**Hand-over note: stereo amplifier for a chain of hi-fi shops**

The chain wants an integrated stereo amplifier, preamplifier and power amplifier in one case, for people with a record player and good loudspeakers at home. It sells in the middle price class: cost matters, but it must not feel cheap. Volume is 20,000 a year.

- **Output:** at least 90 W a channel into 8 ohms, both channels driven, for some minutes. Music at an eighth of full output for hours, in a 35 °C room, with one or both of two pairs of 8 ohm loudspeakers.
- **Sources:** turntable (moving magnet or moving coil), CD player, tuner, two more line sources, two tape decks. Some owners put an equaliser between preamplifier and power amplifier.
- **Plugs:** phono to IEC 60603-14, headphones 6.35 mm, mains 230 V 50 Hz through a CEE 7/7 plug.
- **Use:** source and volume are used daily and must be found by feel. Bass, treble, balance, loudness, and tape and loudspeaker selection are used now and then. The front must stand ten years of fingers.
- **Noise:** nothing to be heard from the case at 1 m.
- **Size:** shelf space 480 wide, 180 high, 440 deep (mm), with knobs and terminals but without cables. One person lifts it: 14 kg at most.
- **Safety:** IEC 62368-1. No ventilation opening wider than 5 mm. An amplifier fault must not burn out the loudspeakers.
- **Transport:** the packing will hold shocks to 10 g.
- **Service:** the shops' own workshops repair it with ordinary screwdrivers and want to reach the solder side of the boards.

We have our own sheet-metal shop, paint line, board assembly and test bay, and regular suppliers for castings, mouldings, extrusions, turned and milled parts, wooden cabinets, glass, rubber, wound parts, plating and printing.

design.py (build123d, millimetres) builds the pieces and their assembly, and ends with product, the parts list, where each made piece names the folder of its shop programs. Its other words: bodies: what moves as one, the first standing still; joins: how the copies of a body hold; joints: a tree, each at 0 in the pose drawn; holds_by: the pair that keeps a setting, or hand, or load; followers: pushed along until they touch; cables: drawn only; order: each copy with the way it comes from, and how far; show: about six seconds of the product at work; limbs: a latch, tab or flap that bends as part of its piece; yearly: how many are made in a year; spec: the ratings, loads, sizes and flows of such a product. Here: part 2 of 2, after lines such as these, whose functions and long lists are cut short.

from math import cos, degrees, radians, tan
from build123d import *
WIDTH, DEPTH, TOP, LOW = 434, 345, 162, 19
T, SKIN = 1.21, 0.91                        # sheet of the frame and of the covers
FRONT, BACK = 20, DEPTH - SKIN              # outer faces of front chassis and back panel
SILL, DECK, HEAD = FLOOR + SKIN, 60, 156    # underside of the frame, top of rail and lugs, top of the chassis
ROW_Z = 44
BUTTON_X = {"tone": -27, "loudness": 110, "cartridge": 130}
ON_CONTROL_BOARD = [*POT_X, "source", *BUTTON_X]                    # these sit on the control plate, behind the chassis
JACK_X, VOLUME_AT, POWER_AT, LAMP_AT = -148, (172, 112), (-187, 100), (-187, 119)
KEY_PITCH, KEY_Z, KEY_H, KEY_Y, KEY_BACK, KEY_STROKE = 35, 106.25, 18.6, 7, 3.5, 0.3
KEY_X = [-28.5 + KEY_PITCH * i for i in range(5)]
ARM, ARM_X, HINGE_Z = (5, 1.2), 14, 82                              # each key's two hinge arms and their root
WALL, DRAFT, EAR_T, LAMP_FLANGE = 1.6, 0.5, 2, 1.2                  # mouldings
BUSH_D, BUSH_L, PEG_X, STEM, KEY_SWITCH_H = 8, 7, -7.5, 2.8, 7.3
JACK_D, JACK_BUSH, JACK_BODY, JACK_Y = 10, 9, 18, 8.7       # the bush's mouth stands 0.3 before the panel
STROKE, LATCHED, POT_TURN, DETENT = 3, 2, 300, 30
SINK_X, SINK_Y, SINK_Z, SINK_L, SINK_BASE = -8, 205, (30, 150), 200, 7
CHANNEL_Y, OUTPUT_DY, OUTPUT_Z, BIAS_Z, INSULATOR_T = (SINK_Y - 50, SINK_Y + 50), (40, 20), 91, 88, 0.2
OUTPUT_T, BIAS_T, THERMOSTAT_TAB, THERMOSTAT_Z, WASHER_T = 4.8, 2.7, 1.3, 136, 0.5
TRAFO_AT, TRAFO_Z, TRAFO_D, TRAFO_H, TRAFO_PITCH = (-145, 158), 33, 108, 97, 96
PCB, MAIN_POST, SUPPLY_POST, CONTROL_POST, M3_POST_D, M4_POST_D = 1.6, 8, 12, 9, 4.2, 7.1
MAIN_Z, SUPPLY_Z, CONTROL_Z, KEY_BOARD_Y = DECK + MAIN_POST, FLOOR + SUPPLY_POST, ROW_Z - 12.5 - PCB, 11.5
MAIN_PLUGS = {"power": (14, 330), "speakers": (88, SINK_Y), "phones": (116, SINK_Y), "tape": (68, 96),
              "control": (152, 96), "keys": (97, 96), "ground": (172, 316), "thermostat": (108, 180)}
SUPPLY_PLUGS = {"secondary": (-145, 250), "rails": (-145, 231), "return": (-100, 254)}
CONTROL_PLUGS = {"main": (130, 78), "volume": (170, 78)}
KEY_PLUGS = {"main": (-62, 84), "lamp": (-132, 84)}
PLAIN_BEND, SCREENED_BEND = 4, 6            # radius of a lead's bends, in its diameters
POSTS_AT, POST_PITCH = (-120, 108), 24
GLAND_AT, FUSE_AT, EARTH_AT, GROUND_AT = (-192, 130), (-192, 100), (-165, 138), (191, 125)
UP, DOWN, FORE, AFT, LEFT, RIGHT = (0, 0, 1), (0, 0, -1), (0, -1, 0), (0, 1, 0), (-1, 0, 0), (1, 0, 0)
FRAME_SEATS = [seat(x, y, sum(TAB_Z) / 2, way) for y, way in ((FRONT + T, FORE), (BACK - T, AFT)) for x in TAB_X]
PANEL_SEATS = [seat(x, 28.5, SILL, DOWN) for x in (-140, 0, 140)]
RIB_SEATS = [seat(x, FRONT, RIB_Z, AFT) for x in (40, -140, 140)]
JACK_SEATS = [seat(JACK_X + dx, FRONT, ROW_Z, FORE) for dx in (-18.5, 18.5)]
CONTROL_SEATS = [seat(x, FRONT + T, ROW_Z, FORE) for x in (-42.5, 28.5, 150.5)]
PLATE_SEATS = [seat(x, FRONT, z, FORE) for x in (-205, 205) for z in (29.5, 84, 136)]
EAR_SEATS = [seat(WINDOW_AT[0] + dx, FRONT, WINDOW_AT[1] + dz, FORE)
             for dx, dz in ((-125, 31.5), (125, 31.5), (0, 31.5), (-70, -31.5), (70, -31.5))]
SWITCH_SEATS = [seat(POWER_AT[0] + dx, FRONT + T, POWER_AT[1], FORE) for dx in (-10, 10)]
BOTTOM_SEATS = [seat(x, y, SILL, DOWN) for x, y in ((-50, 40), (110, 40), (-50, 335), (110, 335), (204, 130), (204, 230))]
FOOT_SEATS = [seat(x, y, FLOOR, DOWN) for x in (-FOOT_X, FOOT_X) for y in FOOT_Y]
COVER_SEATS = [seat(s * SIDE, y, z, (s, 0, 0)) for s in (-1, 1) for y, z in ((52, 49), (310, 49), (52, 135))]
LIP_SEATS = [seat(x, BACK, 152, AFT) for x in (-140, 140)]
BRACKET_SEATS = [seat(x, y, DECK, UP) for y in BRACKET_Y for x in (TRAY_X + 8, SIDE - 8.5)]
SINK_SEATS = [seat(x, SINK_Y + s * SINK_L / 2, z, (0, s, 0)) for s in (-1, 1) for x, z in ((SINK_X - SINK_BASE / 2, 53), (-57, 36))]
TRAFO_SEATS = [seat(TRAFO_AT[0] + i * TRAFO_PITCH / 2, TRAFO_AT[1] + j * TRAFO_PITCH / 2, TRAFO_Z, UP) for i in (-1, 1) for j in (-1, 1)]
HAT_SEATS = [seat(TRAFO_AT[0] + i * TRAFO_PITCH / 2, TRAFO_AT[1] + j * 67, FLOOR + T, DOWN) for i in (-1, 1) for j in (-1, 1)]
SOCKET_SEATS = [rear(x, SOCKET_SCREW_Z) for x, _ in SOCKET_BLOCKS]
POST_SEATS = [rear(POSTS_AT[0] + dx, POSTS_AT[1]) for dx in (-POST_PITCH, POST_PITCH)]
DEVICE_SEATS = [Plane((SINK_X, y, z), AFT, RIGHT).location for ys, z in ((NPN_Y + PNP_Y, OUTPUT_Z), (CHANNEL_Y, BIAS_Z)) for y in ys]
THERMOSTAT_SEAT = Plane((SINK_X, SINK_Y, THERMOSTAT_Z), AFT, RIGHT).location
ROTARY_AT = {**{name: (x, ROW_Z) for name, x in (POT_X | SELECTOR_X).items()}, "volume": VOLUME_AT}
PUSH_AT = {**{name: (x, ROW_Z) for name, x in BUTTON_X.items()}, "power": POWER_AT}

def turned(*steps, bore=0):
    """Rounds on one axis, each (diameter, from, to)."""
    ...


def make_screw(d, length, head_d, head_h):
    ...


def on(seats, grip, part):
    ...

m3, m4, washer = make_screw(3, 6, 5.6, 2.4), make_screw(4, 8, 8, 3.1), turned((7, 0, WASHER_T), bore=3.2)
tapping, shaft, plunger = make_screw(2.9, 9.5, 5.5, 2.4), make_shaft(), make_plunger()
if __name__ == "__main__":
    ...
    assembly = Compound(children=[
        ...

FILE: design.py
        *on(DEVICE_SEATS[8:], INSULATOR_T + BIAS_T, washer),  # Transistor washer
        *on(DEVICE_SEATS[:8], INSULATOR_T + OUTPUT_T + WASHER_T, make_screw(3, 12, 5.6, 2.4)),  # Transistor screw

        *on(DEVICE_SEATS[8:], INSULATOR_T + BIAS_T + WASHER_T, make_screw(3, 10, 5.6, 2.4)),  # Bias screw
        *on(FRAME_SEATS, T, m3),  # Frame screw
        *on(SWITCH_SEATS, T, m3),  # Switch screw
        *on(CONTROL_SEATS, T, m3),  # Control plate screw
        *on(JACK_SEATS, T, m3),  # Jack screw
        *on(BRACKET_SEATS, T, m3),  # Bracket screw
        *on(SINK_SEATS, T, m3),  # Sink screw
        *on([THERMOSTAT_SEAT], THERMOSTAT_TAB, m3),  # Sink screw
        *on(PLATE_SEATS + EAR_SEATS, EAR_T, m3),  # Trim screw
        *on(RIB_SEATS, T, m3),  # Panel screw
        *on(PANEL_SEATS, SILL - LOW, m3),  # Panel screw
        *on(SOCKET_SEATS + POST_SEATS, T, tapping),  # Socket screw
        *on(TRAFO_SEATS, 2, turned((9, 0, WASHER_T), bore=4.3)),  # Transformer washer
        *on(HAT_SEATS, T, turned((9, 0, WASHER_T), bore=4.3)),  # Transformer washer
        *on(TRAFO_SEATS, 2 + WASHER_T, m4),  # Transformer screw
        *on(HAT_SEATS, T + WASHER_T, m4),  # Tray screw
        *on(BOTTOM_SEATS, SKIN, m3),  # Bottom screw
        *on(FOOT_SEATS, 2.5, m4),  # Foot screw
        *on(COVER_SEATS, SKIN, m4),  # Cover screw
        *on(LIP_SEATS, SKIN, m3),  # Lip screw
    ])


def made(name, material, finish):
    return {name: {"folder": name.lower().replace(" ", "_"), "material": material, "finish": finish}}


def bought(what, names, finish="blackened steel", **more):
    return {name: {"bought": what, "finish": finish, **more} for name in names.split(", ")}


def thread(d, pitch, z0, z1, male=True, x=0):
    return {"male": male, "d": d, "pitch": pitch, "from": [x, 0, z0], "to": [x, 0, z1]}


def copies(name, *numbers):
    """copies("Foot", 4) is Foot-1 to Foot-4; copies("Foot", 3, 4) is Foot-3 to Foot-4."""
    return [f"{name}-{i}" for i in range(numbers[0] if len(numbers) > 1 else 1, numbers[-1] + 1)]


def put(names, way=None, travel=30):
    step = {"put": [names] if isinstance(names, str) else names}
    return step | {"from": way, "travel": travel} if way else step


def wire(d, colour, *corners, bend=PLAIN_BEND, shift=(0, 0, 0)):
    """A lead that runs straight between its corners, and takes each on an arc."""
    points, r = [Vector(at) + shift for at in corners], bend * d
    ways = [(ahead - back).normalized() for back, ahead in zip(points, points[1:])]
    through = [(points[0], ways[0])]
    for at, old, new in zip(points[1:], ways, ways[1:]):
        half = radians(old.get_angle(new)) / 2
        middle = at + (new - old).normalized() * (r / cos(half) - r)
        through += [(at - old * r * tan(half), old), (middle, (old + new).normalized()), (at + new * r * tan(half), new)]
    through += [(points[-1], ways[-1])]
    return {"d": d, "finish": f"{colour} plastic", "through": [["frame", tuple(at), tuple(way)] for at, way in through]}


def rising(at, z, height):
    """A lead's way up from a plug on a level board."""
    return [(*at, z + PCB), (*at, z + height)]


def leaving(at, y, length, dx=0, dz=0):
    """A lead's way along y from a terminal."""
    return [(at[0] + dx, y + dy, at[1] + dz) for dy in (0, length)]

def wiring():
    heights = {"power": 28, "speakers": 32, "phones": 54, "tape": 44, "control": 58, "keys": 44, "ground": 20, "thermostat": 38}
    main = {name: rising(at, MAIN_Z, heights[name]) for name, at in MAIN_PLUGS.items()}
    supply = {name: rising(at, SUPPLY_Z, 26) for name, at in SUPPLY_PLUGS.items()}
    inside, cord, (x, y), r = FRONT + T, leaving(GLAND_AT, BACK - 10, -8), TRAFO_AT, TRAFO_D / 2
    switch = {(dx, dz): leaving(POWER_AT, inside + 34, 12, dx, dz) for dx in (-4, 4) for dz in (-4, 4)}
    leads = [
        # Mains: live through fuse and switch, neutral through the switch, earth to its own stud with the most slack
        wire(6.4, "black", (-112, DEPTH + 30, 18), (-170, DEPTH + 30, 18), *leaving(GLAND_AT, BACK - 10, 66)[::-1]),
        wire(2.4, "brown", *leaving(GLAND_AT, BACK - 10, -38), *leaving(FUSE_AT, BACK - 34, -14)[::-1]),
        wire(2.4, "brown", *leaving(FUSE_AT, BACK - 28, -8, -3.5), (-207, 280, 102), (-207, 100, 102), *switch[-4, 4][::-1]),
        wire(2.4, "blue", *cord, (-207, 290, 112), (-207, 100, 112), *switch[4, 4][::-1]),
        wire(2.4, "green", *cord, (-198, 296, 142), *leaving(EARTH_AT, BACK - T - 0.8, -46, -10)[::-1]),
        *[wire(2.4, colour, *switch[dx, -4], *leaving((x, 70), y - r, -12, dx)[::-1]) for colour, dx in (("brown", -4), ("blue", 4))],
        # Screened leads to jack, tape selector, control board, volume and keys
        *[wire(d, "grey", *corners, bend=SCREENED_BEND) for d, *corners in (
            (3.5, *main["phones"], (60, 62, 122), (-80, 62, 122), *leaving((JACK_X, ROW_Z), JACK_Y + 26, 27)[::-1]),
            (5, *main["tape"], (-50, 74, 112), *leaving(ROTARY_AT["tape"], inside + 16, 37)[::-1]),
            (5, *main["control"], (104, 57, 126), (104, 57, 79), *rising(CONTROL_PLUGS["main"], CONTROL_Z, 26)[::-1]),
            (4.5, *rising(CONTROL_PLUGS["volume"], CONTROL_Z, 76), (VOLUME_AT[0], inside + 22, VOLUME_AT[1] - 6)),
            (4.5, *main["keys"], *leaving(KEY_PLUGS["main"], KEY_BOARD_Y + PCB, 42)[::-1]))],
        wire(1.6, "black", *main["ground"], *leaving(GROUND_AT, BACK - T - 0.8, -12, -10)[::-1]),
        # The relay's break contacts to the star point
        wire(2.4, "black", *main["speakers"], (84, 250, 104), (40, 316, 106), (-88, 316, 88), (-98, 272, 76), *supply["return"][::-1]),
    ]
    for dy, colour in ((-4, "red"), (0, "black"), (4, "blue")):     # secondary
        leads += [wire(2.4, colour, *leaving((x, 80), y + r, 14, dy), *[(u, v + dy, w) for u, v, w in supply["secondary"][::-1]])]
    for dx, colour in ((-6, "red"), (-2, "yellow"), (2, "black"), (6, "blue")):     # rails and mains sensing
        leads += [wire(2.4, colour, *supply["rails"], (-122, 236, 78), (-98, 262, 92), (-94, 308, 80), (-50, 326, 76),
                       *main["power"][::-1], shift=(dx, 0, 0))]
    for s, colour in ((-1, "white"), (1, "red")):                   # both channels to the selector, power lamp, thermostat
        leads += [wire(2.4, colour, *main["speakers"], (36, 92, 100), (-60, 90, 96), (-150, 80, 70),
                       *leaving(ROTARY_AT["speakers"], inside + 26, 14, dz=6)[::-1], shift=(1.5 * s, 0, 0)),
                  wire(1, colour, *leaving(KEY_PLUGS["lamp"], KEY_BOARD_Y + PCB, 15), (-160, 38, 112), *leaving(LAMP_AT, 13.2, 14)[::-1],
                       shift=(0.6 * s, 0, 0)),
                  wire(1.4, colour, *main["thermostat"], *[(SINK_X + 2.6, SINK_Y, THERMOSTAT_Z - dz) for dz in (30, 20)], shift=(0, 2.5 * s, 0))]
    for i in range(4):                                              # selector to all posts, pair B's black posts also to the star point
        dx, pin_y = POST_PITCH * (i - 1.5), BACK - T - 16
        leads += [wire(2.4, "red", *leaving(ROTARY_AT["speakers"], inside + 26, 14, 4 * i - 6, -4), (-110, 82, 66 + 3 * i), (-82, 115, 84 + 3 * i),
                       (-82, 270, 104 + 3 * i), *leaving(POSTS_AT, pin_y, -14, dx, POST_PITCH / 2)[::-1]),
                  wire(2.4, "black", *leaving(ROTARY_AT["speakers"], inside + 26, 14, 4 * i - 6, -9), (-110, 82, 54 + 3 * i), (-82, 115, 72 + 3 * i),
                       (-82, 270, 92 + 3 * i), *leaving(POSTS_AT, pin_y, -14, dx, -POST_PITCH / 2)[::-1])]
        if i > 1:
            leads.append(wire(2.4, "black", *leaving(POSTS_AT, pin_y, -11, dx, -POST_PITCH / 2), (-104, 290, 98), (-101, 264, 80),
                              *supply["return"][::-1]))
    return leads


BLACK, KNOB_GREY, KEY_GREY, SMOKED = "#232325 plastic", "#4c4c50 plastic", "#a2a2a6 plastic", "#0c0a0a clear"
BUSH = [thread(BUSH_D, 0.75, 0, BUSH_L)]
# joint: its knob or button, the moving part of its control, and that control's case
TURNING = {"volume": ("Volume knob-1", "Volume shaft-1", "Volume pot-1"),
           "bass": ("Round knob-1", "Pot shaft-1", "Pot-1"), "treble": ("Round knob-2", "Pot shaft-2", "Pot-2"),
           "balance": ("Round knob-3", "Balance shaft-1", "Balance pot-1"),
           "speakers": ("Bar knob-1", "Speaker selector shaft-1", "Speaker selector-1"),
           "tape": ("Bar knob-2", "Selector shaft-1", "Selector-1"), "source": ("Bar knob-3", "Source selector shaft-1", "Source selector-1")}
PUSHING = {"power": ("Power button-1", "Power plunger-1", "Power switch-1"),
           **{name: (f"Small button-{i}", f"Push plunger-{i}", f"Push switch-{i}") for i, name in enumerate(BUTTON_X, 1)}}
KEYS = {f"key {i}": (f"Input key-{i}", f"Key plunger-{i}", f"Key switch-{i}") for i in range(1, 6)}
CONTROLS = TURNING | PUSHING
KEY_SWING = degrees(KEY_STROKE / (KEY_Z - HINGE_Z))
# The selectors rest only at their detents. Speakers: off, A, B, both in series. Tape: deck 1, source, deck 2, with no copying
TURN_RANGE = {"speakers": [-DETENT, 2 * DETENT], "tape": [-DETENT, DETENT], "source": [-DETENT, DETENT]}
DEVICES = copies("NPN transistor", 4) + copies("PNP transistor", 4) + copies("Bias transistor", 2)
SOCKETS = ["Phono sockets-1", *copies("Four sockets", 2), *copies("Six sockets", 2)]

product = {
    "name": "Integrated stereo amplifier",
    "yearly": 20000,
    "pieces": {
        **made("Top cover", "steel DC01", "#2a2a2c paint"), **made("Back panel", "steel DC01", "#2a2a2c paint"),
        **{k: v for name in ("Front chassis", "Tray", "Side rail", "Transformer bracket", "Jack bracket", "Front bracket",
                             "Rear bracket", "Control plate", "Bottom cover")
           for k, v in made(name, "galvanised steel DX51D", "zinc steel").items()},
        **made("Front panel", "aluminium 6063-T6", "#303033 anodised aluminium"), **made("Heat sink", "aluminium 6063-T6", "aluminium"),

        **made("Left plate", "ABS V0", BLACK), **made("Right plate", "ABS V0", BLACK), **made("Key frame", "ABS V0", "#303033 plastic"),
        **made("Input key", "ABS", KEY_GREY), **made("Key trim", "ABS", KEY_GREY),
        **made("Lamp strip", "acrylic", SMOKED), **made("Lamp window", "acrylic", SMOKED),
        **made("Volume knob", "ABS", KNOB_GREY), **made("Round knob", "ABS", KNOB_GREY), **made("Bar knob", "ABS", KNOB_GREY),
        **made("Power button", "ABS", "#707074 plastic"), **made("Small button", "ABS", KNOB_GREY),
        **made("Foot", "ABS", KNOB_GREY), **made("Foot pad", "rubber", "black rubber"), **made("Link", "brass C260", "nickel"),
        **{k: v for name in ("Main board", "Supply board", "Control board", "Key board") for k, v in made(name, "FR4", "green").items()},
        **bought("mains transformer 230 V to 2 x 39 V 350 VA with thermal fuse", "Transformer", "black paint", grams=3900),
        **bought("thermal pad TO-3P, insulating, 0.5 K/W, 19 x 24", "Insulator", "grey rubber", material="silicone"),
        **bought("power transistor NJW0281G, TO-3P", "NPN transistor", BLACK, grams=6),
        **bought("power transistor NJW0302G, TO-3P", "PNP transistor", BLACK, grams=6),
        **bought("transistor BD139, TO-126", "Bias transistor", BLACK, grams=1),
        **bought("self-adhesive EPDM bumper 14 x 10.5", "Bumper", "black rubber", material="rubber"),
        **bought("thermostat 95 C, normally closed, TO-220", "Thermostat", BLACK, grams=2),
        **bought("potentiometer 2 x 50k log with tap, 27 mm, knurled split shaft", "Volume pot", "zinc steel", grams=35, threads=BUSH),
        **bought("potentiometer 2 x 50k log with tap, 27 mm, knurled split shaft", "Volume shaft", "aluminium", grams=2),
        **bought("potentiometer 2 x 50k linear, centre detent, knurled split shaft", "Pot", "zinc steel", grams=10, threads=BUSH),
        **bought("potentiometer 2 x 50k linear, centre detent, knurled split shaft", "Pot shaft", "aluminium", grams=2),
        **bought("potentiometer 2 x 50k MN taper, centre detent, knurled split shaft", "Balance pot", "zinc steel", grams=10, threads=BUSH),
        **bought("potentiometer 2 x 50k MN taper, centre detent, knurled split shaft", "Balance shaft", "aluminium", grams=2),
        **bought("rotary switch 4 poles 4 ways 5 A with detent, knurled split shaft", "Speaker selector", "zinc steel", grams=30, threads=BUSH),
        **bought("rotary switch 4 poles 4 ways 5 A with detent, knurled split shaft", "Speaker selector shaft", "aluminium", grams=2),
        **bought("rotary switch 2 poles 3 ways with detent, knurled split shaft", "Selector", "zinc steel", grams=15, threads=BUSH),
        **bought("rotary switch 2 poles 3 ways with detent, knurled split shaft", "Selector shaft", "aluminium", grams=2),
        **bought("rotary switch 2 poles 3 ways with detent, knurled split shaft 1.2 longer", "Source selector", "zinc steel", grams=15, threads=BUSH),
        **bought("rotary switch 2 poles 3 ways with detent, knurled split shaft 1.2 longer", "Source selector shaft", "aluminium", grams=2),
        **bought("latching mains push switch, 2 poles 250 V 8 A", "Power switch", BLACK, grams=15,
                 threads=[thread(3, 0.5, 0, -3, False, x) for x in (-10, 10)]),
        **bought("latching mains push switch, 2 poles 250 V 8 A", "Power plunger", "white plastic", grams=1),
        **bought("latching push switch, 2 changeover poles, threaded bush", "Push switch", "grey plastic", grams=4, threads=BUSH),
        **bought("latching push switch, 2 changeover poles, threaded bush", "Push plunger", "grey plastic", grams=1),
        **bought("tactile switch 12 x 12 x 7.3, 1.5 N", "Key switch, Key plunger", BLACK, grams=0.5),
        **bought("headphone jack 6.35 stereo", "Headphone jack", BLACK, grams=10, threads=[thread(JACK_D, 0.75, 0, JACK_BUSH)]),
        **bought("jack nut M10x0.75, 14 across flats", "Jack nut", "zinc steel", grams=2, threads=[thread(JACK_D, 0.75, 0, 2.5, False)]),
        **bought("LED 3", "Power lamp", "red clear"),
        **bought("phono socket block, 2 sockets", "Phono sockets", BLACK, grams=8),
        **bought("phono socket block, 4 sockets", "Four sockets", BLACK, grams=15),
        **bought("phono socket block, 6 sockets", "Six sockets", BLACK, grams=22),
        **bought("speaker terminal block, 8 binding posts", "Speaker posts", BLACK, grams=90),
        **bought("ground binding post, M4 stud, captive thumb nut", "Ground post", "nickel", grams=8, threads=[thread(4, 0.7, 0, -8)]),
        **bought("GLAND M12", "Cord gland", BLACK),
        **bought("panel fuse holder with fuse 5 x 20 T4A 250 V", "Fuse holder", BLACK, grams=8, threads=[thread(12, 1.5, 0, -10)]),
        **bought("toothed ring terminal M4", "Earth tag", "brass"),
        **bought("mains plug CEE 7/7 with three-core cord", "Mains plug", BLACK, grams=120),
        **bought("ISO4035 M12x1.5", "Back nut", "zinc steel"), **bought("ISO4032 M4", "Earth nut", "zinc steel"),
        **bought("ISO4035 M8x0.75", "Control nut", "zinc steel"), **bought(f"STANDOFF M3x{CONTROL_POST}", "Control standoff", "zinc steel"),
        **bought(f"STANDOFF M4x{MAIN_POST}", "Main standoff", "zinc steel"), **bought(f"STANDOFF M3x{SUPPLY_POST}", "Supply standoff", "zinc steel"),
        **bought("ISO7045 M3x6", "Control plate screw, Control board screw, Supply board screw, Frame screw, Switch screw, Jack screw, Bracket screw, Sink screw, "
                                 "Trim screw, Panel screw, Bottom screw, Lip screw"),
        **bought("ISO7045 M3x12", "Transistor screw"), **bought("ISO7045 M3x10", "Bias screw"),
        **bought("DIN137 M3", "Transistor washer"), **bought("DIN137 M4", "Transformer washer"),
        **bought("ISO7045 M4x8", "Main board screw, Transformer screw, Tray screw, Foot screw, Cover screw, Earth screw"),
        **bought("TAPPING 2.9x9.5", "Key board screw, Socket screw"),
    },
    "bodies": {"frame": ["Front chassis-1"], **{name: parts[:2] for name, parts in CONTROLS.items()},
               **{f"{name} switch": [plunger] for name, (_, plunger, _) in KEYS.items()}},
    "joins": [
        *[[cap, stem, "press"] for cap, stem, _ in CONTROLS.values()],    # the knobs' split shafts give like springs
        *[[CONTROLS[name][2], "Control board-1", "solder"] for name in ON_CONTROL_BOARD],
        *[[key, "Key frame-1", "press"] for key in copies("Input key", 5)],
        *[[part, "Key board-1", "solder"] for part in copies("Key switch", 5)],
        *[[part, "Main board-1", "solder"] for part in DEVICES + SOCKETS],
        *[[post, "Front bracket-1", "press"] for post in copies("Main standoff", 3)],
        *[[post, "Rear bracket-1", "press"] for post in copies("Main standoff", 4, 6)],
        *[[post, "Tray-1", "press"] for post in copies("Supply standoff", 4)],
        *[[post, "Front chassis-1", "press"] for post in copies("Control standoff", 3)],
        *[[link, "Four sockets-2", "press"] for link in copies("Link", 2)],       # the contacts' leaves hold them, and they pull out
        *[[pad, foot, "glue"] for pad, foot in zip(copies("Foot pad", 4), copies("Foot", 4))],
        *[[bumper, "Top cover-1", "glue"] for bumper in copies("Bumper", 2)],
        ["Key trim-1", "Key frame-1", "glue"], ["Lamp strip-1", "Key frame-1", "glue"],
        ["Lamp window-1", "Front panel-1", "glue"], ["Power lamp-1", "Lamp window-1", "glue"],
    ],
    "joints": [
        *[{"name": name, "type": "hinge", "on": "frame", "moves": name, "at": [x, FRONT, z], "axis": AFT,
           "range": TURN_RANGE.get(name, [-POT_TURN / 2, POT_TURN / 2]), "holds_by": TURNING[name][1:]} for name, (x, z) in ROTARY_AT.items()],
        *[{"name": name, "type": "slide", "on": "frame", "moves": name, "at": [x, FRONT, z], "axis": AFT,
           "range": [0, STROKE], "holds_by": PUSHING[name][1:]} for name, (x, z) in PUSH_AT.items()],   # rests only out or at LATCHED
        *[{"name": f"{name} switch", "type": "slide", "on": "frame", "moves": f"{name} switch", "at": [x, KEY_Y, KEY_Z], "axis": AFT,
           "range": [0, KEY_STROKE]} for name, x in zip(KEYS, KEY_X)],
    ],
    "limbs": [{"name": name, "of": key, "box": [[-KEY_PITCH / 2, HINGE_Z - KEY_Z, -KEY_BACK - 1], [KEY_PITCH / 2, KEY_H, 10]],
               "at": [x, KEY_Y + KEY_BACK - ARM[1] / 2, HINGE_Z], "axis": LEFT, "range": [0, KEY_SWING]}
              for x, (name, (key, _, _)) in zip(KEY_X, KEYS.items())],
    "followers": [{"joint": f"{name} switch", "between": [plunger, name], "toward": -1} for name, (_, plunger, _) in KEYS.items()],
    "cables": wiring(),
    "order": [
        put("Front chassis-1"), put(copies("Control standoff", 3), DOWN),
        {"group": "controls", "steps": [put("Control board-1"), *[put(list(CONTROLS[name][1:]), UP) for name in ON_CONTROL_BOARD],
                                        put("Control plate-1", FORE), put(copies("Control nut", 4, 10), FORE)]},
        put("@controls", AFT, 50),
        *[put(list(CONTROLS[name][1:]), AFT, 60) for name in ("volume", "speakers", "tape", "power")],
        put([*copies("Control nut", 3), *copies("Switch screw", 2), *copies("Control plate screw", 3)], FORE), put(copies("Control board screw", 3), UP),
        {"group": "jack", "steps": [put("Jack bracket-1"), put("Headphone jack-1", AFT), put("Jack nut-1", FORE)]},
        put("@jack", FORE), put(copies("Jack screw", 2), FORE),
        {"group": "keys", "steps": [
            put("Key frame-1"), put(["Key trim-1", "Lamp strip-1"], FORE), put(copies("Input key", 5), AFT),
            {"group": "key board", "steps": [put("Key board-1"), *[put(list(parts[1:]), FORE) for parts in KEYS.values()]]},
            put("@key board", AFT), put(copies("Key board screw", 4), AFT)]},
        put("@keys", FORE), put(["Left plate-1", "Right plate-1"], FORE), put(copies("Trim screw", 11), FORE),
        {"group": "tray", "steps": [put("Tray-1"), put(copies("Supply standoff", 4), DOWN),
                                    put("Transformer bracket-1", UP, 50),
                                    put(copies("Transformer washer", 5, 8), DOWN), put(copies("Tray screw", 4), DOWN)]},
        put("@tray", AFT, 70), put("Side rail-1", AFT, 70), put(copies("Frame screw", 3), FORE),
        {"group": "amplifier", "steps": [
            put("Heat sink-1"), put(copies("Insulator", 10), RIGHT), put([*DEVICES, "Thermostat-1"], RIGHT),
            put(copies("Transistor washer", 10), RIGHT), put([*copies("Transistor screw", 8), *copies("Bias screw", 2), "Sink screw-5"], RIGHT),
            {"group": "main board", "steps": [put("Main board-1"), put(SOCKETS, UP)]}, put("@main board", DOWN, 90),
            {"group": "front bracket", "steps": [put("Front bracket-1"), put(copies("Main standoff", 3), DOWN)]},
            {"group": "rear bracket", "steps": [put("Rear bracket-1"), put(copies("Main standoff", 4, 6), DOWN)]},
            put("@front bracket", FORE), put("@rear bracket", DOWN, 50),
            put(copies("Sink screw", 2), FORE), put(copies("Sink screw", 3, 4), AFT), put(copies("Main board screw", 6), UP)]},
        put("@amplifier", UP, 140), put(copies("Bracket screw", 4), UP),
        put("Supply board-1", UP, 130), put(copies("Supply board screw", 4), UP),
        put(["Power button-1", *copies("Small button", 3)], FORE),
        {"group": "panel", "steps": [put("Front panel-1"), put("Lamp window-1", AFT, 40), put("Power lamp-1", AFT, 40)]},
        put("@panel", FORE, 50), put(copies("Panel screw", 3), AFT), put(copies("Panel screw", 4, 6), DOWN),
        put("Transformer-1", UP, 130), put(copies("Transformer washer", 4), UP), put(copies("Transformer screw", 4), UP),
        {"group": "back", "steps": [
            put("Back panel-1"), put("Speaker posts-1", FORE, 40), put(copies("Socket screw", 6, 7), AFT),
            put(["Cord gland-1", "Fuse holder-1", "Earth screw-1", "Ground post-1"], AFT, 40),
            put(copies("Back nut", 2) + copies("Earth tag", 2), FORE, 40), put(copies("Earth nut", 2), FORE)]},
        put("@back", AFT, 50), put(copies("Frame screw", 4, 6) + copies("Socket screw", 5) + copies("Link", 2), AFT),
        put("Mains plug-1", AFT),       # its cord goes through the gland, and all leads are connected here
        put(["Volume knob-1", *copies("Round knob", 3), *copies("Bar knob", 3)], FORE),
        put("Bottom cover-1", DOWN), put(copies("Bottom screw", 6), DOWN),
        put(copies("Foot", 4), DOWN), put(copies("Foot screw", 4), DOWN), put(copies("Foot pad", 4), DOWN),
        {"group": "cover", "steps": [put("Top cover-1"), put(copies("Bumper", 2), DOWN)]},
        put("@cover", UP, 150), put(copies("Cover screw", 3), LEFT), put(copies("Cover screw", 4, 6), RIGHT),
        put(copies("Lip screw", 2), AFT),
    ],
    "show": [
        {"move": {"power": STROKE, "volume": -POT_TURN / 2}, "seconds": 0.8}, {"move": {"power": LATCHED}, "seconds": 0.2},
        {"light": True, "seconds": 0.5},
        {"move": {"key 4": KEY_SWING}, "seconds": 0.3}, {"move": {"key 4": 0, "speakers": DETENT, "source": DETENT}, "seconds": 0.7},
        {"move": {"volume": 60}, "seconds": 2}, {"move": {"bass": 80, "treble": -60, "loudness": STROKE}, "seconds": 1.3},
        {"move": {"loudness": LATCHED}, "seconds": 0.2},
    ],
    "spec": {"size": [WIDTH, None, TOP], "grams": 11000, "volts": 230, "watts": 280},
}
